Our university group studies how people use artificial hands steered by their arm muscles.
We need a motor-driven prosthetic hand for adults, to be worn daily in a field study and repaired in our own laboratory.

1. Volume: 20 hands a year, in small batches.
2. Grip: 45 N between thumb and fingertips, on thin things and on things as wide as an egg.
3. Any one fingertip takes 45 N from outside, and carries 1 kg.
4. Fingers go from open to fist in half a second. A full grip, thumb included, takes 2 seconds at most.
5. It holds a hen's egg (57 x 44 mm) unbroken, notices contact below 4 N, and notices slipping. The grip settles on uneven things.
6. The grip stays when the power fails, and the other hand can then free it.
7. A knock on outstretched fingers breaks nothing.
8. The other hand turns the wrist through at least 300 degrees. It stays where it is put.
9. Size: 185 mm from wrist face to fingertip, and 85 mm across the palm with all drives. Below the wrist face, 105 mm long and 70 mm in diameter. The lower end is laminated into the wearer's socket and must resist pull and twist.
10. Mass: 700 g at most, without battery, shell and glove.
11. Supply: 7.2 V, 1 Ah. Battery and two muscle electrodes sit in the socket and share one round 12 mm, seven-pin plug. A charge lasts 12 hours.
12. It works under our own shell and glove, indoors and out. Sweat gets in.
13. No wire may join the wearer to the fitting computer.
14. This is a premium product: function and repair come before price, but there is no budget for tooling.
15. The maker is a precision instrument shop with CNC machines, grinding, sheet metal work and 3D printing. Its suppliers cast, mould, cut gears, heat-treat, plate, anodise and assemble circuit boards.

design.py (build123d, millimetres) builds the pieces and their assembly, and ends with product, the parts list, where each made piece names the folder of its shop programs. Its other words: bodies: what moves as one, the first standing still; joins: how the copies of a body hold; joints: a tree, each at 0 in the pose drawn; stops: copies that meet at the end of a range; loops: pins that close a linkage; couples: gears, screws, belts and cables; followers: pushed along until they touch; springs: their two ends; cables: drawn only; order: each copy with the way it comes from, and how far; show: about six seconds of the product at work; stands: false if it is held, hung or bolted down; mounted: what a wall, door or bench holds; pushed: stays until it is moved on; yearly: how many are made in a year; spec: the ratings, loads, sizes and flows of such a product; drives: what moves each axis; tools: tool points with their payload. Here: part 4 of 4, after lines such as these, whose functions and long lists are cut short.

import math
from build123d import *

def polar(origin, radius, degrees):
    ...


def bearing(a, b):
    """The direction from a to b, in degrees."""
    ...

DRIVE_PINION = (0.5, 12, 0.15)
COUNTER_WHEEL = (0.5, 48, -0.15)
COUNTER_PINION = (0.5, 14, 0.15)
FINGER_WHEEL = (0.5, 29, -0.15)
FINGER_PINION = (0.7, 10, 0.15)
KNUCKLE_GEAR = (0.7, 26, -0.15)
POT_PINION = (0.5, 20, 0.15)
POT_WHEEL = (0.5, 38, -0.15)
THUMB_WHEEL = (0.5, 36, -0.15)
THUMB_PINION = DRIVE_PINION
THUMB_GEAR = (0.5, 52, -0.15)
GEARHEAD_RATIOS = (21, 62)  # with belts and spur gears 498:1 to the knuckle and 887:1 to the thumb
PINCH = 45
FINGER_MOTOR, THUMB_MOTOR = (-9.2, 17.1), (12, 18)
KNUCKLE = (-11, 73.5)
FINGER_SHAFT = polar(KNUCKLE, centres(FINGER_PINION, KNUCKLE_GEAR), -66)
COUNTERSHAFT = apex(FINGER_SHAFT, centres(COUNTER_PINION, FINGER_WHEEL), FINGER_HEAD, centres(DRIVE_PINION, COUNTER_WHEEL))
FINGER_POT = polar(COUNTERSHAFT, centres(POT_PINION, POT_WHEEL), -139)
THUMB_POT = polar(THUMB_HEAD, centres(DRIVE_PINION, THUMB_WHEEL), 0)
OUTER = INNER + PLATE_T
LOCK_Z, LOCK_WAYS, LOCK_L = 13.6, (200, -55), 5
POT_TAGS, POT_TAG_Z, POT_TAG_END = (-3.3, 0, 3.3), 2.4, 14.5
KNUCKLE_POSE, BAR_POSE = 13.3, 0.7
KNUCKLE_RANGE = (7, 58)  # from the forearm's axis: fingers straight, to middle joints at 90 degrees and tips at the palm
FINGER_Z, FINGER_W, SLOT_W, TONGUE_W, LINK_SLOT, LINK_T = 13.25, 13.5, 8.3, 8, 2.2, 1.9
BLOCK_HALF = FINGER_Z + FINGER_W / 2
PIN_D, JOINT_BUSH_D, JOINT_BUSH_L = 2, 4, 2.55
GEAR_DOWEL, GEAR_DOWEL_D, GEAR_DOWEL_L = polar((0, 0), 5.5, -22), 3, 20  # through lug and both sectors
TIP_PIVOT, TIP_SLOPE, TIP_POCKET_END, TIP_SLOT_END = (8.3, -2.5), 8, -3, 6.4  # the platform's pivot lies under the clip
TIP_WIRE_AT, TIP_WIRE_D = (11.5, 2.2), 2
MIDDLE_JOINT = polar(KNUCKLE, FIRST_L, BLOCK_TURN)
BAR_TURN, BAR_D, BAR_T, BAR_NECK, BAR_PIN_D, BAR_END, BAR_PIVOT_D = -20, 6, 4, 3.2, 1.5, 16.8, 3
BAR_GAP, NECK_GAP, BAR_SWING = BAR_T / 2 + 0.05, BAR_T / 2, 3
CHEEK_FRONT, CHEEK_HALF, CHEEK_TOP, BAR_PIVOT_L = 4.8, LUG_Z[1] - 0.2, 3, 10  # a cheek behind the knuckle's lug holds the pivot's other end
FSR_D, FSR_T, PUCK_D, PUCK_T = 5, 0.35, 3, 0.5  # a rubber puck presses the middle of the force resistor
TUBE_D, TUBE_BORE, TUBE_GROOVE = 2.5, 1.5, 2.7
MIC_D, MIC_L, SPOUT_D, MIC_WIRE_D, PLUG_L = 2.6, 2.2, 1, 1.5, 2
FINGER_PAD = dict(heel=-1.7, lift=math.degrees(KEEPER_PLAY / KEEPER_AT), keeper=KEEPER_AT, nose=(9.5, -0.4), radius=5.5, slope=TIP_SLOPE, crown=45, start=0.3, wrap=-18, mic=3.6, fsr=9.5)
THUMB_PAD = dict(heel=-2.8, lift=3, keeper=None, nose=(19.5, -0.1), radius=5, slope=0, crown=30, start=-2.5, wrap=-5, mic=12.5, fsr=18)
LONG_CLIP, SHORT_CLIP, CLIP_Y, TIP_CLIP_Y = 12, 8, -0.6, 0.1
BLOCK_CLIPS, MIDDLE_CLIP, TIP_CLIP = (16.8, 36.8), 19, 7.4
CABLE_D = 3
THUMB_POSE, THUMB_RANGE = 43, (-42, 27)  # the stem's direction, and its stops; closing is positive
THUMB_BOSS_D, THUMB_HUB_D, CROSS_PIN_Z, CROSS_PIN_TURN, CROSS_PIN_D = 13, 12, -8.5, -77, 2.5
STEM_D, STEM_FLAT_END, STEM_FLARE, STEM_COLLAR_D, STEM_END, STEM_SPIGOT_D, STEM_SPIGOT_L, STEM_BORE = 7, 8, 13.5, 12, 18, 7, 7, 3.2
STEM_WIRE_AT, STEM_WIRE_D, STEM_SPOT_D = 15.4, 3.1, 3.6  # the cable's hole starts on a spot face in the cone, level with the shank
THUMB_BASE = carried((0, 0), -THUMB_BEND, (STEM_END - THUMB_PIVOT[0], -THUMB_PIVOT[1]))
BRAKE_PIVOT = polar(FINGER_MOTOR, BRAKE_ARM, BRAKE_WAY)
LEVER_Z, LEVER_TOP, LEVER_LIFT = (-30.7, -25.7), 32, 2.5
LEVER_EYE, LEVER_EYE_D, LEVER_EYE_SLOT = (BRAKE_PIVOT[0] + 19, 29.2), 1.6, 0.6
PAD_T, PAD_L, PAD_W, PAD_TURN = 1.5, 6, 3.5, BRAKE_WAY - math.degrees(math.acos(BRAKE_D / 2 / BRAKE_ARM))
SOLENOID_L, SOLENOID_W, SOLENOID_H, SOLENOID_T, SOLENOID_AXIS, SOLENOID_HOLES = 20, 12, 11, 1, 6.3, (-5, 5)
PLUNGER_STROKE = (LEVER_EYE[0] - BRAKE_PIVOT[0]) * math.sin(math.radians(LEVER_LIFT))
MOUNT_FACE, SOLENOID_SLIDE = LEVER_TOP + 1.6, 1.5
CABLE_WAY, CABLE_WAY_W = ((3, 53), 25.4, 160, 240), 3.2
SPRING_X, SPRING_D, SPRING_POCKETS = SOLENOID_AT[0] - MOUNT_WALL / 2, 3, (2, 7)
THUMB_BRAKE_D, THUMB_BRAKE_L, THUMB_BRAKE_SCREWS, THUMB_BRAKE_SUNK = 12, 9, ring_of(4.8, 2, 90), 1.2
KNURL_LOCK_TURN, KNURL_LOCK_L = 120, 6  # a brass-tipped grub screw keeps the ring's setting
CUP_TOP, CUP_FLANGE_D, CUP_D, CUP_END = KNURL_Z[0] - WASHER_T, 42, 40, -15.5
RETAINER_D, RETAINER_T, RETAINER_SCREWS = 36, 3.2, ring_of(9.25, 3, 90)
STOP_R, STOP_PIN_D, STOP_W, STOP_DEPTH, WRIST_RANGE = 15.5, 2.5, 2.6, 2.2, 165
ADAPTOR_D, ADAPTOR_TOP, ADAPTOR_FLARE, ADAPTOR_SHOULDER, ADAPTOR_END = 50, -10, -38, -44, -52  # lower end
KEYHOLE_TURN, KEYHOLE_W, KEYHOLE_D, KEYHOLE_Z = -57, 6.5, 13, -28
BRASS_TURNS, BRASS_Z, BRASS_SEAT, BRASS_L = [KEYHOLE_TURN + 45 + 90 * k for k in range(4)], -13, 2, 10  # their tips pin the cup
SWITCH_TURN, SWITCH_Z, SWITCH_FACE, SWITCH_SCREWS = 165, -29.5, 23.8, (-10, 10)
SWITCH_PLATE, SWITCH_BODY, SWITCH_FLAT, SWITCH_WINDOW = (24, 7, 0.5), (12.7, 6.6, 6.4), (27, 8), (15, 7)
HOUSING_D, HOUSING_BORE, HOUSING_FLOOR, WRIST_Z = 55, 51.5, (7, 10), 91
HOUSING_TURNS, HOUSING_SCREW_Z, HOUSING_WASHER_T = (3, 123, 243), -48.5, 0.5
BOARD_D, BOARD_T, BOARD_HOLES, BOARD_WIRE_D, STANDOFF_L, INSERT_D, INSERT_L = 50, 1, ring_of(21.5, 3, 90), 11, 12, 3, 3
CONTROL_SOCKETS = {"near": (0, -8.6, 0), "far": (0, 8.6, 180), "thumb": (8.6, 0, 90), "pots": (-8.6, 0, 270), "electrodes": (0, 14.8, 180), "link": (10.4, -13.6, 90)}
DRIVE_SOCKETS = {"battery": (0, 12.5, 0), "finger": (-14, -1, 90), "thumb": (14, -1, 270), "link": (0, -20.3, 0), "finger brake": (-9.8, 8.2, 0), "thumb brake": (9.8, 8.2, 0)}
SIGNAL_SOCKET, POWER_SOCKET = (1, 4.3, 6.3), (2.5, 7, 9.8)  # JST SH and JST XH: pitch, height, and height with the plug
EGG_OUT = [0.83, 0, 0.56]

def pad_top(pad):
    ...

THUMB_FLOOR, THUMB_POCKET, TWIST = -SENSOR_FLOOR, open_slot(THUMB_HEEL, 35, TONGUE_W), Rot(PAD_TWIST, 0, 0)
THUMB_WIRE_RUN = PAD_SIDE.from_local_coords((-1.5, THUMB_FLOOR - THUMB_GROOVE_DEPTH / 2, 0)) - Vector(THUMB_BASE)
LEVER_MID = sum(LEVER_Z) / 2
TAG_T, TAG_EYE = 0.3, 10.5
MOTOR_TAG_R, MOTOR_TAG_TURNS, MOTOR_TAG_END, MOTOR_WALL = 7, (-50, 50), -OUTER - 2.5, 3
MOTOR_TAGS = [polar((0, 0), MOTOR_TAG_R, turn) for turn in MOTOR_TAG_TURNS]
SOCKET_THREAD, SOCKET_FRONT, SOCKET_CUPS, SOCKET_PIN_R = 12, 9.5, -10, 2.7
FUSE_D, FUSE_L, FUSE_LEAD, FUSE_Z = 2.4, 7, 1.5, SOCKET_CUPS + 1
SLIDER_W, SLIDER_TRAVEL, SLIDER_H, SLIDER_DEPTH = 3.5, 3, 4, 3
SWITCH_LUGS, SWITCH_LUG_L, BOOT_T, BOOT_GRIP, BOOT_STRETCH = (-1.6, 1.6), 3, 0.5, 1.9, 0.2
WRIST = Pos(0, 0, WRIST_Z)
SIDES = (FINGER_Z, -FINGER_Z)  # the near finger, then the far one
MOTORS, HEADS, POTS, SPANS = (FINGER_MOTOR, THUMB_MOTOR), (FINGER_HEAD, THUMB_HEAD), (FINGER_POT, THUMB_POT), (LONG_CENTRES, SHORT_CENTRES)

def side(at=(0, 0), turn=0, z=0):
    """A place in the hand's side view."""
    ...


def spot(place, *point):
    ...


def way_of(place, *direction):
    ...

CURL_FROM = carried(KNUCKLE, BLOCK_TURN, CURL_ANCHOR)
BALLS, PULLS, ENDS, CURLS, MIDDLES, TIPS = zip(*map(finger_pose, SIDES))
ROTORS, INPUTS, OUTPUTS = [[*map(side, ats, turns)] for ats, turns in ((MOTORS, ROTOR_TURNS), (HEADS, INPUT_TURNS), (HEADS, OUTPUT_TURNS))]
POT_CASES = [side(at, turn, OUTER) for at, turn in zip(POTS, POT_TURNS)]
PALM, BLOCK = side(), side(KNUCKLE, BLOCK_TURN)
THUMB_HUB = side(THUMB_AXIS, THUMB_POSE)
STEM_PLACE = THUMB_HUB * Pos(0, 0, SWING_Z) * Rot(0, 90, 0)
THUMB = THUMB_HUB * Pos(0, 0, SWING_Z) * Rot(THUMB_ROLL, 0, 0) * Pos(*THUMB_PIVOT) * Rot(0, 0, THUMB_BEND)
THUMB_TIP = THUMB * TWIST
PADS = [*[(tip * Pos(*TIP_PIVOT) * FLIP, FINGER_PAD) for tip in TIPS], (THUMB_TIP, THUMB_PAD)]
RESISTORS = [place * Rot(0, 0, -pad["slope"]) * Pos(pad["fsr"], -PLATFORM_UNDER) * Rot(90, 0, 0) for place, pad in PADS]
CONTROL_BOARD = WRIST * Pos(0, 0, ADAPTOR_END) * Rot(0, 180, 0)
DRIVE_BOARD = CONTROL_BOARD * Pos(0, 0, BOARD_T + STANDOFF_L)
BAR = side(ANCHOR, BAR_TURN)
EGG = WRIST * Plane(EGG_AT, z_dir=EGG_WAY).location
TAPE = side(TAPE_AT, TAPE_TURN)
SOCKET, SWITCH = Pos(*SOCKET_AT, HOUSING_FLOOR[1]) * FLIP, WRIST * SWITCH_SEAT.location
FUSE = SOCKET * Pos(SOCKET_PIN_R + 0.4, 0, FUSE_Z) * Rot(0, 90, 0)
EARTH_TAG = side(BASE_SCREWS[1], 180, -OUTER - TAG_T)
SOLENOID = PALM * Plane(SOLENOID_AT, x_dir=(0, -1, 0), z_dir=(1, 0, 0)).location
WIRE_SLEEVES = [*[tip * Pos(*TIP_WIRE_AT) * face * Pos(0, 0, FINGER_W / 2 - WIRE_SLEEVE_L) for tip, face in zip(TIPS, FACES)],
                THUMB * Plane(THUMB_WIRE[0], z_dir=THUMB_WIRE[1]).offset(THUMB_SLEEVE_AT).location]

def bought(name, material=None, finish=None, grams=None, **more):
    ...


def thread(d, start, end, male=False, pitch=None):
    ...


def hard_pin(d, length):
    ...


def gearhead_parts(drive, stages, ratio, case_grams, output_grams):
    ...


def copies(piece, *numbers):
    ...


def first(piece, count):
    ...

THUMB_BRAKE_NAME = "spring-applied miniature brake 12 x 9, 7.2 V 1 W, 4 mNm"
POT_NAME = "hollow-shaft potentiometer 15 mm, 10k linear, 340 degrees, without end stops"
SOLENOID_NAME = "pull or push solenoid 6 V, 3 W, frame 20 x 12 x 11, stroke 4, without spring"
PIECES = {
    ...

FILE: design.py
    "Long belt": bought("timing belt round-tooth 2 mm, 3 wide, endless, 118 long, 59 teeth", "TPU", "#b39b55 rubber", 0.5, flexible=True),
    "Short belt": bought("timing belt round-tooth 2 mm, 3 wide, endless, 90 long, 45 teeth", "TPU", "#b39b55 rubber", 0.4, flexible=True),
    **gearhead_parts("Finger", "two", GEARHEAD_RATIOS[0], 11, 5.6),
    **gearhead_parts("Thumb", "three", GEARHEAD_RATIOS[1], 13, 8),
    "Gearhead screw": bought("ISO4762 M2x8"),
    "Disc spring": bought("disc spring DIN 2093 A, 8 x 4.2 x 0.4, 210 N", "spring steel 51CrV4", "blackened steel", 0.11, flexible=True),
    "Clutch nut": bought("ISO4035 M4"),
    "Potentiometer": bought(POT_NAME, "PA6", "white plastic", 1.6),
    "Potentiometer rotor": bought(POT_NAME, "PA6", "dark grey plastic", 0.2),
    "Pot nut": bought("ISO4032 M2.5"),
    "Pot screw": bought("ISO7045 M1.6x6"),
    "Terminal sleeve": bought("silicone binding sleeve 1 x 4", "silicone", "#f2cf12 rubber", 0.02),
    "Brake grub screw": bought("ISO4026 M1.6x2.5"),
    "Post washer": bought("ISO7089 M3"),
    "Post screw": bought("ISO4762 M3x20", finish="stainless steel"),
    "Mount dowel": hard_pin(PIN_D, 8),
    "Mount screw": bought("ISO4762 M2.5x10"),
    "Solenoid frame": bought(SOLENOID_NAME, "zinc steel", "zinc steel", 4.5, threads=[thread(2, (x, 0, 0), (x, 0, SOLENOID_T)) for x in SOLENOID_HOLES]),
    "Solenoid coil": bought(SOLENOID_NAME, "copper wire", "black plastic", 5.7),
    "Solenoid plunger": bought(SOLENOID_NAME, "nickel-plated steel", "steel", 2.1),
    "Plunger pin": bought("ISO2338 1.5x8"),
    "Solenoid screw": bought("ISO4762 M2x6"),
    "Thumb brake": bought(THUMB_BRAKE_NAME, "mild steel S235", "zinc steel", 5.5),
    "Thumb brake disc": bought(THUMB_BRAKE_NAME, "steel C45", "steel", 0.6),
    "Thumb brake screw": bought("ISO7045 M1.6x10"),
    "Sector dowel": hard_pin(GEAR_DOWEL_D, GEAR_DOWEL_L),
    "Knuckle sleeve": bought("silicone sleeve 3 x 34", "silicone", "black rubber", 0.22),
    "Wire sleeve": bought("silicone binding sleeve 1.4 x 5", "silicone", "black rubber", 0.01),
    "Balance pivot": hard_pin(BAR_PIVOT_D, BAR_PIVOT_L),
    "Joint pin": hard_pin(PIN_D, 5),
    "Link pin": hard_pin(PIN_D, 8),
    "Curl anchor pin": hard_pin(PIN_D, 12),
    "Platform pin": hard_pin(PIN_D, 12),
    "Keeper pin": hard_pin(PIN_D, 12),
    "Finger slip tube": bought("rubber tube 2.5 x 1.5, 20 long, ends plugged", "rubber CR", "black rubber", 0.1),
    "Thumb slip tube": bought("rubber tube 2.5 x 1.5, 31 long, ends plugged", "rubber CR", "black rubber", 0.13),
    "Microphone": bought("hearing-aid electret microphone 2.6 mm with inlet spout", "stainless steel 304", "stainless steel", 0.05),
    "Force resistor": bought("force-sensitive resistor 5 mm, 0.2 to 50 N", "PET", "dark grey plastic", 0.02),
    "Thumb plate screw": bought("ISO4762 M2.5x8"),
    "Thumb cross pin": bought("round-head grooved pin ISO 8746 2.5 x 12", "steel C45", "steel", 0.6),
    "Swing pin": bought("ISO2338 3x12"),
    "Tape": bought("self-adhesive PVC insulating tape 10 x 0.2", "PVC", "black plastic", 0.1, flexible=True),
    "Egg": bought("hen's egg", None, "#d98a48 paint", 58, prop=True),
}
for name, piece in PIECES.items():
    if "folder" in piece:
        piece["folder"] = piece["folder"] or name.lower().replace(" ", "_")

FINGERS, DRIVES = {"near": 1, "far": 2}, {"finger": 1, "thumb": 2}
SENSORS = {"near pad": ("near tip", "Fingertip-1", "Finger platform-1", "Finger slip tube-1"), "far pad": ("far tip", "Fingertip-2", "Finger platform-2", "Finger slip tube-2"),
           "thumb pad": ("thumb", "Thumb-1", "Thumb platform-1", "Thumb slip tube-1")}


def pair(piece, finger, joint=0):
    """The two copies on either side of a finger, at its first, second or third place."""
    return copies(piece, 4 * joint + 2 * finger - 1, 4 * joint + 2 * finger)


BUSHES = {"Near plate-1": [*first("Shaft bush", 3), "Knuckle bush-1", "Pinion bush-1"], "Far plate-1": [*copies("Shaft bush", 4, 5), "Long bush-1", *copies("Pinion bush", 2, 3)]}
BODIES = {
    "forearm": [],
    "palm": ["Wrist base-1", "Knurled ring-1", "Ring lock screw-1", "Friction washer-1", "Wrist retainer-1", *first("Retainer screw", 3), "Wrist stop pin-1", "Wrist liner-1", "Near plate-1", "Far plate-1", "Spacer-1",
             "Balance bracket-1", "Balance pivot-1", *first("Frame screw", 7), "Spacer screw-1", "Earth tag-1", *BUSHES["Near plate-1"], *BUSHES["Far plate-1"],
             "Finger gearhead-1", "Thumb gearhead-1", *first("Gearhead screw", 4), *first("Pot screw", 4), *first("Terminal sleeve", 6),
             *[copy for piece in ("Bracket dowel", "Bearing outer ring", "Motor", "Slotted ring", "Motor lock screw", "Potentiometer", "Mount dowel", "Mount screw", "Solenoid screw",
                                  "Thumb brake screw") for copy in first(piece, 2)],
             "Long belt-1", "Short belt-1", "Brake post-1", "Post washer-1", "Post screw-1", "Brake mount-1", "Brake spring-1", "Solenoid frame-1", "Solenoid coil-1", "Thumb brake-1",
             "Thumb plate-1", *first("Thumb plate screw", 3), "Thumb bush-1", "Tape-1"],
    "finger block": ["Finger block-1", "Knuckle sector-1", "Wide sector-1", "Sector dowel-1", "Knuckle axle-1", "Knuckle sleeve-1", *first("Joint bush", 4), *first("Curl anchor pin", 2), *first("Long clip", 4)],
    "balance bar": ["Balance bar-1"],
    "finger shaft": ["Finger pinion shaft-1", "Finger wheel-1"],
    "countershaft": ["Countershaft-1", "Pot pinion-1", "Counter wheel-1", *first("Clutch plate", 2), *first("Clutch lining", 2), *first("Disc spring", 6), "Clutch nut-1"],
    "finger pot": ["Pot shaft-1", "Pot wheel-1", "Potentiometer rotor-1", "Pot nut-1"],
    "thumb shaft": ["Thumb pinion shaft-1", "Large wheel-1", "Potentiometer rotor-2", "Pot nut-2"],
    "brake lever": ["Brake lever-1", "Brake pad-1"],
    "plunger": ["Solenoid plunger-1", "Plunger pin-1"],
    "slider": ["Switch slider-1"],
    "thumb hub": ["Thumb shaft-1", "Thumb sector-1", "Thumb cross pin-1", "Swing pin-1"],
    "thumb": ["Thumb stem-1", "Thumb-1", "Platform pin-3", "Force resistor-3", "Wire sleeve-3"],
    "egg": ["Egg-1"],
}
# Where a pin, bush, axle or spline is glued, it is with retaining compound
JOINS = [["Wrist stop pin-1", "Wrist retainer-1", "press"], ["Thumb bush-1", "Thumb plate-1", "press"], ["Tape-1", "Far plate-1", "glue"], ["Brake pad-1", "Brake lever-1", "glue"],
         ["Finger wheel-1", "Finger pinion shaft-1", "glue"], ["Pot pinion-1", "Countershaft-1", "press"], ["Pot wheel-1", "Pot shaft-1", "press"], ["Large wheel-1", "Thumb pinion shaft-1", "press"],
         ["Thumb cross pin-1", "Thumb shaft-1", "press"], ["Swing pin-1", "Thumb shaft-1", "press"], ["Thumb stem-1", "Thumb-1", "press"], ["Platform pin-3", "Thumb-1", "press"],
         ["Balance pivot-1", "Balance bracket-1", "glue"], ["Plunger pin-1", "Solenoid plunger-1", "press"], ["Knuckle sleeve-1", "Knuckle axle-1", "press"],
         ["Wrist liner-1", "Wrist base-1", "press"], ["Wire sleeve-3", "Thumb-1", "press"], ["Switch boot-1", "Power switch-1", "press"], ["Battery fuse-1", "Supply socket-1", "solder"],
         ["Wrist bush-1", "Wrist cup-1", "glue"], ["Bearing outer ring-1", "Brake mount-1", "press"], ["Bearing outer ring-2", "Far plate-1", "press"],
         *[[pin, holder, "glue"] for pin in ("Knuckle axle-1", "Sector dowel-1") for holder in ("Finger block-1", "Knuckle sector-1", "Wide sector-1")],
         *[[bush, plate, "press"] for plate, bushes in BUSHES.items() for bush in bushes],
         *[[dowel, "Brake mount-1", "press"] for dowel in first("Mount dowel", 2)],
         *[[insert, "Forearm adaptor-1", "press"] for insert in first("Board insert", 3)],  # set in hot
         *[[f"Terminal sleeve-{k + 1}", f"Potentiometer-{k // 3 + 1}", "press"] for k in range(6)],
         *[[clip, "Finger block-1", "glue"] for clip in first("Long clip", 4)]]
ACROSS, BELT_WAY = [0, 1, 0], [0, -1, 0]  # flexing the fingers, and anticlockwise seen from the belts


def hinge(name, on, moves, at, axis=BELT_WAY, **more):
    return {"name": name, "type": "hinge", "on": on, "moves": moves, "at": at, "axis": axis, **more}


def geared(follows, drive, follower, driver, driver_gear, follower_gear, way=-1):
    return {"follows": follows, "drive": drive, "ratio": way * driver_gear[1] / follower_gear[1], "between": [follower, driver]}


JOINTS = [
    hinge("wrist", "forearm", "palm", spot(WRIST, 0, 0, CUP_TOP), [0, 0, 1], range=[-WRIST_RANGE, WRIST_RANGE], holds_by=["Friction washer-1", "Wrist cup-1"]),
    hinge("knuckle", "palm", "finger block", spot(BLOCK, 0, 0), ACROSS, range=[a - KNUCKLE_POSE for a in KNUCKLE_RANGE]),
    hinge("balance", "palm", "balance bar", spot(BAR, 0, 0), way_of(BAR, 1, 0), range=[-BAR_SWING - BAR_POSE, BAR_SWING - BAR_POSE], holds_by="load"),
    hinge("thumb", "palm", "thumb hub", spot(THUMB_HUB, 0, 0, -OUTER), range=list(THUMB_RANGE)),
    hinge("thumb swing", "thumb hub", "thumb", spot(STEM_PLACE, 0, 0), way_of(STEM_PLACE, 0, 1)),
    hinge("finger shaft", "palm", "finger shaft", spot(PALM, *FINGER_SHAFT)),
    hinge("countershaft", "palm", "countershaft", spot(PALM, *COUNTERSHAFT)),
    hinge("finger pot", "palm", "finger pot", spot(PALM, *FINGER_POT)),
    hinge("thumb shaft", "palm", "thumb shaft", spot(PALM, *THUMB_POT)),
    hinge("brake release", "palm", "brake lever", spot(PALM, *BRAKE_PIVOT, LEVER_MID), range=[0, LEVER_LIFT]),
    {"name": "plunger", "type": "slide", "on": "palm", "moves": "plunger", "at": spot(SOLENOID, 0, 0, SOLENOID_AXIS), "axis": way_of(SOLENOID, -1, 0), "range": [0, PLUNGER_STROKE]},
    {"name": "power", "type": "slide", "on": "forearm", "moves": "slider", "at": spot(SWITCH, 0, 0), "axis": way_of(SWITCH, -1, 0), "range": [0, SLIDER_TRAVEL],
     "holds_by": ["Switch slider-1", "Power switch-1"]},
    {"name": "egg", "type": "slide", "on": "palm", "moves": "egg", "at": spot(EGG, 0, 0), "axis": EGG_OUT, "range": [0, 45], "loose": True},
]
STOPS = [*[{"joint": "wrist", "at": way * WRIST_RANGE, "between": ["Wrist stop pin-1", "Wrist cup-1"]} for way in (-1, 1)],
         *[{"joint": "balance", "at": way * BAR_SWING - BAR_POSE, "between": ["Balance bar-1", "Balance bracket-1"]} for way in (-1, 1)],
         *[{"joint": "thumb", "at": stop, "between": ["Thumb stem-1", "Thumb plate-1"]} for stop in THUMB_RANGE],
         {"joint": "brake release", "at": 0, "between": ["Brake pad-1", "Brake wheel-1"]},
         {"joint": "brake release", "at": LEVER_LIFT, "between": ["Solenoid plunger-1", "Solenoid frame-1"]},
         *[{"joint": "power", "at": stop, "between": ["Switch slider-1", "Power switch-1"]} for stop in (0, SLIDER_TRAVEL)]]
LOOPS = [{"between": ["brake lever", "plunger"], "at": spot(PALM, *LEVER_EYE, LEVER_MID), "type": "slot", "axis": ACROSS, "along": [1, 0, 0]}]
COUPLES = [
    geared("finger shaft", "knuckle", "Finger pinion shaft-1", "Knuckle sector-1", KNUCKLE_GEAR, FINGER_PINION, 1),
    geared("countershaft", "finger shaft", "Countershaft-1", "Finger wheel-1", FINGER_WHEEL, COUNTER_PINION),
    geared("finger output", "countershaft", "Drive pinion-1", "Counter wheel-1", COUNTER_WHEEL, DRIVE_PINION),
    geared("finger pot", "countershaft", "Pot wheel-1", "Pot pinion-1", POT_PINION, POT_WHEEL),
    geared("thumb shaft", "thumb", "Thumb pinion shaft-1", "Thumb sector-1", THUMB_GEAR, THUMB_PINION),
    geared("thumb output", "thumb shaft", "Drive pinion-2", "Large wheel-1", THUMB_WHEEL, DRIVE_PINION),
]

for (drive, n), motor_at, head_at, ratio, belt in zip(DRIVES.items(), MOTORS, HEADS, GEARHEAD_RATIOS, ("Long belt-1", "Short belt-1")):
    collar_name, fast, slow = [f"{drive.title()} {piece}-1" for piece in ("pulley collar", "gearhead input", "gearhead output")]
    BODIES[f"{drive} rotor"] = [f"Motor rotor-{n}", f"Motor pulley-{n}", collar_name, f"Collar grub screw-{n}"]
    BODIES[f"{drive} input"] = [fast, f"Open pulley-{n}", f"Pulley grub screw-{n}"]
    BODIES[f"{drive} output"] = [slow, f"Drive pinion-{n}", f"Bearing inner ring-{n}"]
    JOINS += [[collar_name, f"Motor pulley-{n}", "press"]]
    # Pinion and inner ring are only pushed on: the hexagon carries the torque, and shoulder and bearing hold them in
    JOINS += [[copy, slow, "press"] for copy in (f"Drive pinion-{n}", f"Bearing inner ring-{n}")]
    JOINTS += [hinge(f"{drive} {part}", "palm", f"{drive} {part}", spot(PALM, *at)) for part, at in (("output", head_at), ("input", head_at), ("rotor", motor_at))]
    COUPLES += [{"follows": f"{drive} input", "drive": f"{drive} output", "ratio": ratio, "between": [fast, slow], "unit": True},
                {"follows": f"{drive} rotor", "drive": f"{drive} input", "between": [f"Motor pulley-{n}", f"Open pulley-{n}"], "belt": belt}]
BODIES["finger rotor"] += ["Brake wheel-1", "Brake grub screw-1"]
BODIES["thumb rotor"] += ["Thumb brake disc-1"]

for (finger, n), z in zip(FINGERS.items(), SIDES):
    BODIES[f"{finger} middle"] = [f"Middle phalanx-{n}", *pair("Joint bush", n, 1), *pair("Joint bush", n, 2), *pair("Joint pin", n), f"Short clip-{n}"]
    BODIES[f"{finger} tip"] = [f"Fingertip-{n}", *pair("Joint pin", n, 1), f"Link pin-{n + 2}", f"Platform pin-{n}", f"Keeper pin-{n}", f"Force resistor-{n}", f"Joint guard-{n}", f"Short clip-{n + 2}", f"Wire sleeve-{n}"]
    BODIES[f"{finger} pull link"] = [f"Pull link-{n}", f"Link pin-{n}"]
    BODIES[f"{finger} curl link"] = [f"Curl link-{n}"]
    for holder, bonded in (("Finger block-1", [*pair("Joint bush", n), f"Curl anchor pin-{n}"]), ("Balance bracket-1", [f"Bracket dowel-{n}"]),
                           (f"Middle phalanx-{n}", [*pair("Joint bush", n, 1), *pair("Joint bush", n, 2), *pair("Joint pin", n)]),
                           (f"Fingertip-{n}", [*pair("Joint pin", n, 1), f"Link pin-{n + 2}", f"Keeper pin-{n}", f"Platform pin-{n}"])):
        JOINS += [[copy, holder, "glue"] for copy in bonded]
    JOINS += [[f"Link pin-{n}", f"Pull link-{n}", "press"], [f"Wire sleeve-{n}", f"Fingertip-{n}", "press"]]
    JOINS += [[f"Short clip-{n}", f"Middle phalanx-{n}", "glue"], [f"Short clip-{n + 2}", f"Fingertip-{n}", "glue"], [f"Joint guard-{n}", f"Fingertip-{n}", "glue"]]
    JOINTS += [hinge(f"{finger} middle", "finger block", f"{finger} middle", spot(PALM, *MIDDLE_JOINT, z), ACROSS),
               hinge(f"{finger} end", f"{finger} middle", f"{finger} tip", spot(PALM, *ENDS[n - 1], z), ACROSS),
               hinge(f"{finger} pull link", f"{finger} middle", f"{finger} pull link", spot(PALM, *PULLS[n - 1], z)),
               hinge(f"{finger} curl link", "finger block", f"{finger} curl link", spot(PALM, *CURL_FROM, z))]
    LOOPS += [{"between": [f"{finger} pull link", "balance bar"], "at": spot(PALM, *BALLS[n - 1], z), "type": "slot", "along": ACROSS},  # a crowned pin that slides in a round eye
              {"between": [f"{finger} curl link", f"{finger} tip"], "at": spot(PALM, *CURLS[n - 1], z), "axis": ACROSS}]

for n, ((sensor, (body, holder, pad_copy, tube_copy)), (place, pad)) in enumerate(zip(SENSORS.items(), PADS), 1):
    BODIES[sensor] = [pad_copy, tube_copy, f"Microphone-{n}", f"Sensor puck-{n}"]
    JOINTS += [hinge(sensor, body, sensor, spot(place, 0, 0), way_of(place, 0, 0, 1), range=[0, pad["lift"]], holds_by="load")]
    STOPS += [{"joint": sensor, "at": 0, "between": [f"Sensor puck-{n}", f"Force resistor-{n}"]},
              {"joint": sensor, "at": pad["lift"], "between": [pad_copy, f"Keeper pin-{n}" if pad["keeper"] else holder]}]
    JOINS += [[f"Force resistor-{n}", holder, "glue"], [f"Sensor puck-{n}", pad_copy, "glue"], [tube_copy, pad_copy, "glue"], [f"Microphone-{n}", tube_copy, "press"]]

NEAR, FAR, BELOW, ABOVE = BELT_WAY, ACROSS, [0, 0, -1], [0, 0, 1]


def put(what, way=None, travel=20):
    step = {"put": [what] if isinstance(what, str) else what}
    return {**step, "from": way, "travel": travel} if way else step


def group(name, *steps):
    return {"group": name, "steps": list(steps)}


def both_sides(near, far, travel=6):
    return [put(near, NEAR, travel), put(far, FAR, travel)]


def screwed_in(names, turns, travel=15):
    return [put(name, [*polar((0, 0), 1, turn), 0], travel) for name, turn in zip(names, turns)]


def sensor_steps(n):
    """Force resistor, then the platform with its puck, microphone and tube, then its pins."""
    (place, pad), (_, _, pad_copy, tube_copy) = PADS[n - 1], list(SENSORS.values())[n - 1]
    out = way_of(RESISTORS[n - 1], 0, 0, -1)
    return [put(f"Force resistor-{n}", out),
            group(f"sensor {n}", put(pad_copy), put(f"Sensor puck-{n}", way_of(RESISTORS[n - 1], 0, 0, 1)), put(f"Microphone-{n}", way_of(place, 0, 1)), put(tube_copy, way_of(place, 0.3, 1))),
            put(f"@sensor {n}", out), put([f"Platform pin-{n}", *([f"Keeper pin-{n}"] if pad["keeper"] else [])], way_of(place, 0, 0, 1))]


def finger_steps(n):
    """A stepped punch sets each joint pin to its depth, with retaining compound on its inner end only. At the middle joint both go in from the finger's outer side, the inner one first, and can be driven out that way."""
    outside, tip, middle = (NEAR, FAR)[n - 1], TIPS[n - 1], MIDDLES[n - 1]
    near, far = zip(pair("Joint bush", n, 1), pair("Joint bush", n, 2))
    return [group(f"finger {n}", put(f"Middle phalanx-{n}"), *both_sides(list(near), list(far)),
                  group(f"tip {n}", put(f"Fingertip-{n}"), put(f"Curl link-{n}", way_of(tip, -1, 0)), put([f"Link pin-{n + 2}", f"Wire sleeve-{n}"], outside), *sensor_steps(n),
                        put(f"Joint guard-{n}", way_of(tip, 0, 1)), put(f"Short clip-{n + 2}", outside)),
                  put(f"@tip {n}", way_of(middle, 0, -1), 30), *both_sides(*pair("Joint pin", n, 1)), put(f"Short clip-{n}", outside)),
            put(f"@finger {n}", way_of(BLOCK, 1, 0)), *[put(pin, outside) for pin in pair("Joint pin", n)[::2 * n - 3]], put([f"Curl anchor pin-{n}", f"Link pin-{n}"], outside)]


def pulley_steps(n, drive):
    return [group(f"{drive} pulley", put(f"Motor pulley-{n}"), put(f"{drive.title()} pulley collar-1", FAR)), put([f"@{drive} pulley"], NEAR), put(f"Open pulley-{n}", NEAR),
            put(f"Collar grub screw-{n}", way_of(ROTORS[n - 1], 1, 0), 8), put(f"Pulley grub screw-{n}", way_of(INPUTS[n - 1], 1, 0), 6)]


# Grub screws, the nuts of clutch and potentiometers and all screws in metal go in with medium threadlocker.
ORDER = [
    put("Far plate-1"),
    put(BUSHES["Far plate-1"], NEAR),
    put(["Bearing outer ring-2", "Bearing inner ring-2"], NEAR),
    group("thumb bearing", put("Thumb plate-1"), put("Thumb bush-1", NEAR)), put("@thumb bearing", FAR), put(first("Thumb plate screw", 3), FAR),
    put(["Wrist base-1", "Spacer-1"], NEAR, 45),
    group("countershaft", put("Countershaft-1"), put("Pot pinion-1", FAR, 25)), put("@countershaft", NEAR, 45),
    # The sectors cure in a jig, in mesh with the finger pinion, so that they share its load
    group("knuckle", put("Finger block-1"), put("Joint bush-2", NEAR), put("Joint bush-3", FAR), *both_sides("Joint bush-1", "Joint bush-4"),
          *both_sides("Wide sector-1", "Knuckle sector-1", 20), put(["Knuckle axle-1", "Sector dowel-1"], FAR, 40), put("Knuckle sleeve-1", FAR, 40),
          *both_sides(copies("Long clip", 1, 2), copies("Long clip", 3, 4)),
          group("finger shaft", put("Finger pinion shaft-1"), put("Finger wheel-1", FAR, 25)), put("@finger shaft", way_of(PALM, *polar((0, 0), 1, bearing(KNUCKLE, FINGER_SHAFT)))),
          group("balance", put("Balance bracket-1"), *both_sides("Bracket dowel-1", "Bracket dowel-2"), put("Balance bar-1", way_of(BAR, 0, 1)), put("Balance pivot-1", way_of(BAR, -1, 0)),
                *both_sides("Pull link-1", "Pull link-2")),
          put("@balance", way_of(BLOCK, 0, 1), 40)),
    put("@knuckle", NEAR, 50), put("Earth tag-1", FAR), put([*copies("Frame screw", 5, 6, 7), "Spacer screw-1"], FAR),
    # Both potentiometer shafts are meshed with their flats toward the terminals, while fingers and thumb stand at the middle of their ranges
    *[step for name, shaft, gear in (("pot shaft", "Pot shaft-1", "Pot wheel-1"), ("thumb shaft", "Thumb pinion shaft-1", "Large wheel-1"))
      for step in (group(name, put(shaft), put(gear, FAR, 25)), put(f"@{name}", NEAR, 45))],
    put("Thumb sector-1", NEAR, 40), put("Thumb shaft-1", FAR, 35), put("Thumb cross pin-1", way_of(THUMB_HUB * Rot(0, 0, CROSS_PIN_TURN), 1, 0)),
    group("near side", put("Near plate-1"), put(BUSHES["Near plate-1"], FAR),
          *[put([f"{drive} gearhead{part}-1" for part in ("", " input", " output")], FAR, 25) for drive in ("Finger", "Thumb")],
          put("Drive pinion-2", FAR, 25), put(first("Gearhead screw", 4), NEAR)),
    put("@near side", NEAR, 60), put(first("Frame screw", 4), NEAR, 25),
    *[put(copy, FAR) for copy in ("Drive pinion-1", "Clutch plate-1", "Clutch lining-1", "Counter wheel-1", "Clutch lining-2", "Clutch plate-2", *first("Disc spring", 6), "Clutch nut-1")],
    *[put([f"Motor-{n}", f"Motor rotor-{n}"], FAR, 55) for n in (1, 2)], put(first("Slotted ring", 2), NEAR),
    *[put(f"Motor lock screw-{n}", way_of(PALM, *polar((0, 0), 1, way)), 10) for n, way in enumerate(LOCK_WAYS, 1)],
    *[step for n, place in enumerate(POT_CASES, 1) for step in (
        group(f"pot {n}", put([f"Potentiometer-{n}", f"Potentiometer rotor-{n}"]), put(copies("Terminal sleeve", 3 * n - 2, 3 * n - 1, 3 * n), way_of(place, 1, 0))), put(f"@pot {n}", NEAR))],
    put([*first("Pot screw", 4), *first("Pot nut", 2)], NEAR),
    *[step for drive, n in DRIVES.items() for step in pulley_steps(n, drive)],
    *[{"put": [belt], "in_place": "wound"} for belt in ("Long belt-1", "Short belt-1")],  # endless, and slipped over the open pulleys
    put("Brake wheel-1", FAR), put("Brake grub screw-1", way_of(ROTORS[0], 1, 0), 5),
    put(["Thumb brake-1", "Thumb brake disc-1"], FAR), put(first("Thumb brake screw", 2), FAR), put("Brake post-1", FAR),
    group("solenoid", put(["Solenoid frame-1", "Solenoid coil-1", "Solenoid plunger-1"]), put("Plunger pin-1", NEAR),
          group("gear case", put("Brake mount-1"), put(["Bearing outer ring-1", "Bearing inner ring-1"], NEAR), put(first("Mount dowel", 2), NEAR)),
          put("@gear case", way_of(PALM, -1, 0), 40), put(first("Solenoid screw", 2), way_of(PALM, -1, 0)), put("Brake spring-1", BELOW),
          group("lever", put("Brake lever-1"), put("Brake pad-1", way_of(PALM, *polar((0, 0), -1, PAD_TURN)))), put("@lever", NEAR)),
    put("@solenoid", FAR), put([*first("Mount screw", 2), "Post washer-1"], FAR), put("Post screw-1", FAR),
    *finger_steps(2), *finger_steps(1),
    group("thumb", put("Thumb-1"), put("Wire sleeve-3", way_of(WIRE_SLEEVES[2], 0, 0, -1)), *sensor_steps(3), put("Thumb stem-1", way_of(STEM_PLACE, 0, 0, -1))),
    put("@thumb", way_of(STEM_PLACE, 0, 0, 1), 25), put("Swing pin-1", way_of(STEM_PLACE, 0, -1)), {"put": ["Tape-1"], "in_place": "wound"},
    put("Knurled ring-1", BELOW), put("Friction washer-1", BELOW), group("cup", put("Wrist cup-1"), put("Wrist bush-1", ABOVE)), put("@cup", BELOW),
    group("retainer", put("Wrist retainer-1"), put("Wrist stop pin-1", ABOVE)), put("@retainer", BELOW), put([*first("Retainer screw", 3), "Wrist liner-1"], BELOW, 25),
    *screwed_in(["Ring lock screw-1"], [KNURL_LOCK_TURN]),
    group("adaptor", put("Forearm adaptor-1"), put(first("Board insert", 3), BELOW), put(["Power switch-1", "Switch slider-1"], way_of(SWITCH, 0, 0, 1)),
          put(first("Switch screw", 2), way_of(SWITCH, 0, 0, 1)), {"put": ["Switch boot-1"], "path": [way_of(SWITCH, 0, 0, -8), way_of(SWITCH, 40, 0)]}),
    put("@adaptor", BELOW),
    *screwed_in(first("Brass screw", 4), BRASS_TURNS),
    # Each board is plugged while its sockets lie open, and the housing goes on last, the supply socket's leads folding up on its floor
    put("Control board-1", BELOW), put(first("Long standoff", 3), BELOW), put("Drive board-1", BELOW), put(first("Board screw", 3), BELOW),
    group("housing", put("Controller housing-1"), put("Supply socket-1", ABOVE, 50), put("Socket nut-1", BELOW), put("Battery fuse-1", ABOVE, 40)),
    put("@housing", BELOW, 45), *screwed_in(first("Housing washer", 3), HOUSING_TURNS), *screwed_in(first("Housing screw", 3), HOUSING_TURNS),
    put("Egg-1", EGG_OUT, 70),
]


def on(body, place, *points):
    return [[body, spot(place, *point)] for point in points]


def cable(d, colour, points):
    """Through the points, at each in the direction halfway between those of the legs before and after it."""
    ends = [points[0], *points, points[-1]]
    ways = [(Vector(b[1]) - Vector(p[1])).normalized() + (Vector(p[1]) - Vector(a[1])).normalized() if a is not p is not b else Vector(b[1]) - Vector(a[1])
            for a, p, b in zip(ends, points, ends[2:])]
    return {"d": d, "finish": f"{colour} rubber", "through": [[*point, list(way.normalized())] for point, way in zip(points, ways)]}


def down_the_wrist(lane, bore):
    """Between the motors at lane (x, z), and through the wrist's bore at bore (x, y); the bow below it takes the twist."""
    return [*on("palm", PALM, (lane[0], 17.5, lane[1]), ((lane[0] + bore[0]) / 2, 10, (lane[1] - 2 * bore[1]) / 3)),
            *on("palm", WRIST, (*bore, 2), (*bore, CUP_END - RETAINER_T)), *on("forearm", WRIST, (*polar(bore, 6, KEYHOLE_TURN), SWITCH_Z), (*bore, ADAPTOR_SHOULDER))]


def into_socket(body_place, socket, kind, pin, hole):
    """Through a board's middle at hole (x, y), in a bow over to the plug, and down into its socket."""
    (x, y, turn), (pitch, high, plugged) = socket, kind
    at = polar((x, y), pin * pitch, turn)
    bow = [(a + b) / 2 for a, b in zip(hole, at)]
    return on("forearm", body_place, (*hole, -1), (*hole, BOARD_T + plugged - 1), (*bow, BOARD_T + plugged + 3.4), (*at, BOARD_T + plugged), (*at, BOARD_T + high))


def to_control_board(socket, pin=0):
    x, y, turn = CONTROL_SOCKETS[socket]
    return into_socket(CONTROL_BOARD, (x, y, turn), SIGNAL_SOCKET, pin, polar(polar((0, 0), 3.4, bearing((0, 0), (x, y))), 0.8 * pin, turn))


def to_drive_board(socket, pin, hole):
    """Straight through the control board."""
    kind = POWER_SOCKET if socket in ("battery", *DRIVES) else SIGNAL_SOCKET
    return [*on("forearm", CONTROL_BOARD, (*hole, -1)), *into_socket(DRIVE_BOARD, DRIVE_SOCKETS[socket], kind, pin, hole)]


def digit_cable(socket, points):
    """The black sleeve ends above the boards; its twisted cores go on to the plug."""
    return cable(CABLE_D, "black", points), cable(1.1, "grey", [points[-1], *to_control_board(socket)])


def down_the_finger(finger, way):
    """Under the four clips on the finger's outer side."""
    n, beside = FINGERS[finger] - 1, CABLE_D / 2 + 0.05
    lie, out = way * (FINGER_W / 2 + beside), way * (BLOCK_HALF + beside)
    return [*on(f"{finger} tip", TIPS[n], (*SLEEVE_END, lie), (TIP_CLIP, TIP_CLIP_Y, lie)), *on(f"{finger} middle", MIDDLES[n], (MIDDLE_CLIP, CLIP_Y, lie), (9, 0.2, lie + way * 0.3)),
            *on("finger block", BLOCK, (BLOCK_CLIPS[1], CLIP_Y, out), (BLOCK_CLIPS[0], CLIP_Y, out))]

def tip_cores(finger, way):
    """A red pair to the force resistor and a white one to the microphone."""
    n, body, face = FINGERS[finger] - 1, f"{finger} tip", way * FINGER_W / 2
    pad, under = PADS[n][0], polar(TIP_WIRE_AT, -1.2, 90 + TIP_SLOPE)
    x, y = TIP_WIRE_AT
    for by in CORE_PAIR:
        for colour, rise, end in (("red", 0.25, on(body, RESISTORS[n], (-FSR_D, by, PUCK_T), (-FSR_D / 2, by, PUCK_T + FSR_T / 2))),
                                  ("white", -0.25, on(f"{finger} pad", pad, (FINGER_PAD["mic"], -1, by), (FINGER_PAD["mic"], pad_top(FINGER_PAD) - TUBE_D / 2 - MIC_L, by)))):
            outside = (SLEEVE_END[0] + by, SLEEVE_END[1] + rise, face + way * 1.6), (16 + by, 2.6 + rise, face + way * 1.4), (14 + by, 2.4 + rise, face + way * 0.6)
            inside = [(x + by, y + rise, z) for z in (face + way * 0.2, face - way * 2, way * 1.2)]
            yield cable(CORE_D, colour, [*on(body, TIPS[n], *outside, *inside, (*under, by)), *end])


def over_the_floor(radius, lift):
    """A quarter of the way round the housing, clear of the drive board's plugs."""
    return on("forearm", Pos(0, 0, HOUSING_FLOOR[1]), *[(*polar((0, 0), radius, turn), lift) for turn in (-10, 25, 60)], (0, radius - 6, lift))


def into_boot(lug):
    """From below, along the adaptor's wall."""
    return [*on("forearm", WRIST, (*polar((0, lug), 6, SWITCH_TURN), ADAPTOR_END + 4)), *on("forearm", SWITCH, *[(x, lug, -SWITCH_BODY[2] - 1.8) for x in (-12, -7.5, -1)])]


SLEEVE_END, CORE_D, CORE_PAIR = (13, 1.2), 0.35, (-0.2, 0.2)
BEHIND = -OUTER - CABLE_D / 2 - 0.05
WIRE_FACE = OUTER + 0.55
EDGE_ROUTE = [(28.6, 57.2), (33.2, 55.2), (36.1, 51.5), (37.6, 46.7), (37.3, 42), (36.8, 38.6), (35.6, 33.6), (33.1, 27.8)]  # along the far plate's edge

# Supply: the 7.2 V 1 Ah battery in the arm's socket, with its own protection, plugs into the housing's floor from inside that socket. Its live core passes a 4 A fuse
# on the supply socket's own pin (under heat-shrink, simplified), the power switch, and the drive board's 3 A fuse.
# Motor rail 7.2 V, 2.9 A at most: each motor hangs on a bridge of four 5 A MOSFETs with dead time, by a red and a black lead.
# A shunt and a comparator on each bridge chop its current at 1.1 A (fingers) and 1 A (thumb), whatever is commanded.
# Both brakes are sprung on, and each has a MOSFET and a diode on the drive board. The fingers' solenoid (0.6 A, blue leads) has a line of its own;
# the thumb's brake (0.14 A, orange leads) is lifted by either input of the thumb's bridge. A motor that has stalled for a second is switched off, and its brake holds the grip.
# Logic rail 5 V, 50 mA, from the regulator on the drive board; the link cable takes it to the control board and brings the inputs of bridges and solenoid back.
# Each digit's black cable carries its force resistor (to a converter input) and its microphone (to the slip amplifier, on a filtered rail of its own).
# The fingers close on the work and are braked; the thumb then squeezes against them. The force resistors end its squeeze at 45 N between the tips, and sooner
# at wide openings (29 N across the egg), so that the knuckle stays under 5.2 N m. Pushed harder from outside, the fingers hold until the clutch slips.
# In the holes of fingertips and thumb the sensors' cores are bedded in silicone
# Each potentiometer has three wires to a converter input. The two electrodes come by the supply socket with a 5 V feed and a ground of their own;
# each line has a clamp diode and a series resistor, and each signal a filter and a pull-down, so that a broken lead reads as rest.
# Their plug has five ways, and the digits' plugs four, so that they can't be swapped.
# No wire leads to the fitting computer: its link is infrared. A green lead from a tag under a screw of the wrist's tenon goes with the harness and ties the wrist's metal to the battery's minus.
# The power switch stops both drives and lets both brakes fall on.
CABLES = [
    # the near finger's cable crosses the palm inside the knuckle's axle, and comes down behind the far plate in the gear case's groove
    *digit_cable("near", [*down_the_finger("near", 1), *on("finger block", BLOCK, (7, -0.4, 21.7), (1.2, 0, 20.4), *[(0, 0, z) for z in (16.5, 13, -13, -16.5)]),
                          *on("palm", PALM, (-12.6, 72.7, -21.6), (-18, 68, -23.2), (-21.8, 62, -22.4),
                              *[(*polar(*CABLE_WAY[:2], turn), BEHIND) for turn in range(CABLE_WAY[2] + 10, CABLE_WAY[3] + 1, 10)],
                              (-5.4, 30.2, -19.2), (-2.4, 30.2, -17.2), (-2.2, 30.2, -11), (-1.6, 29.4, -3), (0.8, 25, 2.4)),
                          *down_the_wrist((1.75, 3.2), (2.4, -3.2))]),
    *digit_cable("far", [*down_the_finger("far", -1),
                         *on("palm", PALM, (-6.4, 77, -22.2), (-5, 68, -25), (0, 62.6, -25.3), (11, 60.2, -24.8), (21, 59.3, -20.8), (28.5, 59.3, -17.6),
                             (35, 58.3, -15.3), (39.4, 53.8, -15), (40.1, 47, -15.3), (39.4, 41.8, -16.6), (37.6, 36.4, -18.6), (33.4, 33.6, -18.7)),
                         *on("palm", TAPE, (-5.2, -4.5, BEHIND)),
                         *on("palm", PALM, (23, 30.3, BEHIND), (14, 31.4, -20), (8, 31.2, -21.6), (4.2, 31, -19.5), (3.2, 31, -14), (2.6, 28.5, -6), (1.75, 23, -1.2)),
                         *down_the_wrist((1.75, 0), (3.6, 0))]),
    # the thumb's loop stands out behind the hub, and is long enough for the whole closing stroke
    *digit_cable("thumb", [*on("thumb", STEM_PLACE, (0, -2, STEM_WIRE_AT), (0, -6.2, STEM_WIRE_AT), (2.5, -9.4, 14.5), (7, -10, 8.5)),
                           *on("palm", PALM, (36.6, 39.4, -34.5), (34.6, 34.4, -28.5), (34.4, 31.6, -21.6)), *on("palm", TAPE, (-2.2, -5, BEHIND)),
                           *on("palm", PALM, (24, 26.8, BEHIND), (14, 28.2, -20), (8, 28.2, -21.6), (4.2, 28, -19.5), (3.2, 27.9, -14), (2.2, 25.5, -7.5), (1.75, 22, -4)),
                           *down_the_wrist((1.75, -3.2), (2.4, 3.2))]),
    *tip_cores("near", 1), *tip_cores("far", -1),
    *[cable(CORE_D, colour, [*on("thumb", STEM_PLACE, (z, -2, STEM_WIRE_AT), (z, 0, STEM_END + 2)),
                          *on("thumb", THUMB, *[tuple(Vector(*THUMB_BASE, z) + THUMB_WIRE_RUN * share) for share in (0.5, 0.95)]), *on("thumb", THUMB_TIP, (THUMB_PAD["mic"] - 2, THUMB_FLOOR - 0.6, z)), *end])
      for by in CORE_PAIR
      for colour, z, end in (("red", 0.35 + by, on("thumb", THUMB_TIP, (THUMB_PAD["mic"] + 0.5, THUMB_FLOOR - 0.4, 0.35 + by), (THUMB_PAD["fsr"] - FSR_D / 2, THUMB_FLOOR + FSR_T / 2, by))),
                             ("white", by - 0.35, on("thumb pad", THUMB_TIP, (THUMB_PAD["mic"], -1, by), (THUMB_PAD["mic"], pad_top(THUMB_PAD) - TUBE_D / 2 - MIC_L, by))))],
    # two pairs of the far finger's cores leave their sleeve and lie on the plate's edge, under the tape
    *[cable(0.6, colour, [*on("palm", PALM, (21, 59.4, -18.8), *[(*at, z) for at in EDGE_ROUTE], (31.8 - 0.2 * k, 25.4 - 0.6 * k, -16.2),
                              (28.5, 24.2 - 0.6 * k, -17.5), (20, 25 - 0.6 * k, -17.6), (10, 26.4 - 0.6 * k, -18.6),
                              (3.4 - 0.7 * k, 26.3, -17.6), (3 - 0.7 * k, 26.1, -12), (0.7 + 0.7 * k, 23.5, -8.4)),
                          *down_the_wrist((0.7 + 0.7 * k, -7.4), (-1.6 + 0.7 * k, 5)), *to_control_board("far", k - 1.5)])
      for k, (colour, z) in enumerate(zip(("#c9b24a", "black", "#c9b24a", "red"), (-12, -12.9, -13.8, -14.7)))],
    *[cable(0.9, colour, [*on("palm", POT_CASES[0], (POT_TAG_END, y, POT_TAG_Z), (POT_TAG_END + 1.5, y + 1.5, 1.6)),
                          *on("palm", PALM, *[(x, y + 0.9 * k, WIRE_FACE) for x, y in ((-2, 28.2), (9.5, 27.2), (14.4, 27.1), (20.4, 28.8))], (25.2, 31 + 0.9 * k, 17.4), (26.4, 30.6 + 0.9 * k, 13),
                              (24.5, 29.2 + 0.9 * k, 8), (14, 28.2 + 0.9 * k, 5.6), (4, 26, 5.6)),
                          *down_the_wrist((0.8 + 0.95 * k, 5.6), (-2.6 + 0.95 * k, -3.4)), *to_control_board("pots", k - 2.5)])
      for k, (colour, y) in enumerate(zip(("yellow", "red", "green"), POT_TAGS))],
    *[cable(0.9, colour, [*on("palm", POT_CASES[1], (POT_TAG_END, y, POT_TAG_Z), (POT_TAG_END + 1.4, y - 1, 0.8)),
                          *on("palm", PALM, (28.6 + 0.4 * k, 34.5 + k, 13.5), (26.6 + 0.5 * k, 29 + 0.9 * k, 10), (22, 28.4 + 0.9 * k, 7.4), (14, 28.2 + 0.9 * k, 6.8), (4, 26, 6.8)),
                          *down_the_wrist((0.8 + 0.95 * k, 6.8), (-2.2 + 0.95 * k, -4.6)), *to_control_board("pots", k + 0.5)])
      for k, (colour, y) in enumerate(zip(("red", "green", "#5a3390"), POT_TAGS))],
    *[cable(1, colour, [*on("palm", side(at), (*tag, MOTOR_TAG_END)), *on("palm", PALM, *way, *[(0.4, 27.6 + 1.1 * (2 * n + k), z) for z in (-18, -12)], (0.5 + k, 25, -6 - n)),
                        *down_the_wrist((1.2 + 1.1 * k, -5.4 - 1.1 * n), (-3.6 + 1.1 * k, 1.2 + 1.2 * n)), *to_drive_board(drive, k - 0.5, (4 * n - 2, 1.2 * k - 1.6))])
      for n, (drive, at, ways) in enumerate(zip(DRIVES, MOTORS, (([(-1.2, 15, -21), (0.2, 22, -21.5)], [(-2.4, 24.6, -21)]),
                                                                 ([(13, 9.6, -21), (5, 11.5, -21.5), (2.6, 21, -22)], [(12, 25.6, -22.5), (3, 26, -22.6)]))))
      for k, (colour, tag, way) in enumerate(zip(("red", "black"), MOTOR_TAGS, ways))],
    *[cable(0.8, "blue", [*on("palm", SOLENOID, (x, 0, SOLENOID_H - 0.4), (x + 1, 0, SOLENOID_H + 1.5 + k)),
                          *on("palm", PALM, (4.6 + 0.9 * k, 34.4, -29), (3.8 + 0.9 * k, 33.4, -24), (0.4 + 0.9 * k, 33, -20.5), (0.4 + 0.9 * k, 32.8, -17.5), (0.4 + 0.9 * k, 32.4, -12), (-0.4 + 0.9 * k, 27.5, -9.3), (1.2 + 0.9 * k, 23, -9.4)),
                          *down_the_wrist((1.2 + 0.9 * k, -8.6), (-3.7 + 0.9 * k, 3.4)), *to_drive_board("finger brake", k - 0.5, (0.8 * k - 2.4, 1.2))])
      for k, x in enumerate((7.5, 5.5))],
    *[cable(0.6, "orange", [*on("palm", side(THUMB_MOTOR), *[(*polar((0, 0), THUMB_BRAKE_D / 2 + run, 140 + 10 * k), -24.5) for run in (0, 2)]),
                            *on("palm", PALM, (0.9 + 0.7 * k, 25.4, -21.4), (0.6 + 0.7 * k, 26.6, -17.5), (0.6 + 0.7 * k, 26.6, -12), (1.4 + 0.7 * k, 23, -10.2)),
                            *down_the_wrist((1.4 + 0.7 * k, -9.6), (-5 + 0.4 * k, -0.7 * k)), *to_drive_board("thumb brake", k - 0.5, (0.8 * k + 1.6, 1.2))])
      for k in range(2)],
    # the supply socket's leads lie in a loop on the housing's floor, long enough to plug them with the housing off
    cable(1.2, "red", [*on("forearm", FUSE, *[(0, 0, FUSE_L + 2 * FUSE_LEAD + run) for run in (0, 2.5)]), *over_the_floor(20, 1.4), *on("forearm", DRIVE_BOARD, (0, 0.4, 8), (0, 0.4, -1)),
                       *on("forearm", CONTROL_BOARD, (0, 0.4, 1)), *into_boot(SWITCH_LUGS[0])]),
    cable(1.2, "red", [*into_boot(SWITCH_LUGS[1])[::-1], *to_drive_board("battery", -0.5, (-0.7, 2))]),
    cable(1.2, "black", [*on("forearm", SOCKET, *[(*polar((0, 0), SOCKET_PIN_R + run, -60), SOCKET_CUPS + 0.5) for run in (0, 3)]), *over_the_floor(18.5, 2.8),
                         *to_drive_board("battery", 0.5, (0.7, 2))[-3:]]),
    cable(1.2, "grey", [*on("forearm", SOCKET, (0, 0, SOCKET_CUPS), (1, -2, SOCKET_CUPS - 1.2), (5, -6, SOCKET_CUPS + 1)), *over_the_floor(17, 4.2), *on("forearm", DRIVE_BOARD, (0, 3.8, 8), (0, 3.8, -0.5)),
                        *to_control_board("electrodes")[-3:]]),
    cable(0.9, "green", [*on("palm", EARTH_TAG, (TAG_EYE, 0, 0), (TAG_EYE, -2.5, -0.4)), *on("palm", PALM, (1, 14, -17.7), (0.6, 22, -17.8), (-1.2, 26.4, -17.4), (-1.5, 27, -12), (0, 24.6, -9.4)),
                         *down_the_wrist((0.3, -8.6), (-2, 2.6)), *to_drive_board("battery", 0.5, (0.7, 2))]),
    cable(1.2, "grey", [*to_control_board("link")[:1:-1], *into_socket(DRIVE_BOARD, DRIVE_SOCKETS["link"], SIGNAL_SOCKET, 0, (0, -3.4))[:1],
                        *on("forearm", DRIVE_BOARD, (1, -3.6, 4), (6, -6.5, 7.5), (9.2, -12, 8.5), (6, -19, 9.5)), *into_socket(DRIVE_BOARD, DRIVE_SOCKETS["link"], SIGNAL_SOCKET, 0, (0, 0))[-2:]]),
]

product = {
    "name": "Two-motor myoelectric hand prosthesis",
    "yearly": 20,  # batches for field trials
    "pieces": PIECES,
    "bodies": BODIES,
    "joins": JOINS,
    "joints": JOINTS,
    "loops": LOOPS,
    "couples": COUPLES,
    "followers": [{"joint": "thumb swing", "between": ["Thumb stem-1", "Thumb plate-1"], "pushed": True}],
    "stops": STOPS,
    "springs": [{"copy": "Brake spring-1", "from": ["palm", spot(PALM, SPRING_X, MOUNT_FACE + SPRING_POCKETS[1], LEVER_MID)],
                 "to": ["brake lever", spot(PALM, SPRING_X, LEVER_TOP - SPRING_POCKETS[0], LEVER_MID)]}],
    # Rated at the motor's 5.7 mN m, peak at its chopped current; belts pass 0.95, gearheads 0.9 a stage and each spur stage 0.95
    "drives": [{"joint": "knuckle", "by": ["Motor-1", "Motor rotor-1"], "rated": 1.85, "peak": 2.4, "speed": 120, "brake": True},
               {"joint": "thumb", "by": ["Motor-2", "Motor rotor-2"], "rated": 3.15, "peak": 3.65, "speed": 40, "brake": True}],
    "tools": [{"on": "Fingertip-1", "at": spot(TIPS[0], 20, -7), "payload_kg": 1}],
    "order": ORDER,
    "stands": False,
    "mounted": ["Controller housing-1"],  # by the wearer's socket
    "cables": CABLES,
    "show": [{"move": {"wrist": 100}, "seconds": 0.9}, {"move": {"wrist": 0}, "seconds": 0.9},
             {"move": {"brake release": LEVER_LIFT}, "seconds": 0.1},
             {"move": {"knuckle": -6, "thumb": -25, "egg": 45, "balance": 0}, "seconds": 0.9},
             {"move": {"knuckle": 17.2, "thumb": 6.6, "balance": BAR_SWING - BAR_POSE}, "seconds": 0.9},
             {"move": {"thumb": -35, "balance": 0}, "seconds": 0.7}, {"move": {"knuckle": 40, "balance": 0}, "seconds": 0.5},
             {"move": {"knuckle": -6, "balance": 0}, "seconds": 0.6},
             {"move": {"knuckle": 0, "thumb": 0, "egg": 0, "balance": 0}, "seconds": 1}, {"move": {"brake release": 0}, "seconds": 0.1}],
    "spec": {"grams": 560, "volts": 7.2, "watts": 10, "run_hours": 12,  # 10 W only while it moves: a charge gives 2,500 grips and 12 hours at 25 mA
             # Three separate cases: the pinch on the thumb, and the whole of it on one fingertip or the other
             "loads": [{"on": "Thumb-1", "newtons": PINCH, "way": way_of(THUMB_TIP, 0, -1), "at": spot(THUMB_TIP, 20, THUMB_FLOOR)},
                       *[{"on": f"Fingertip-{n}", "newtons": PINCH, "way": way_of(tip, 0, 1), "at": spot(tip, 18, 1)} for n, tip in enumerate(TIPS, 1)]]},
}
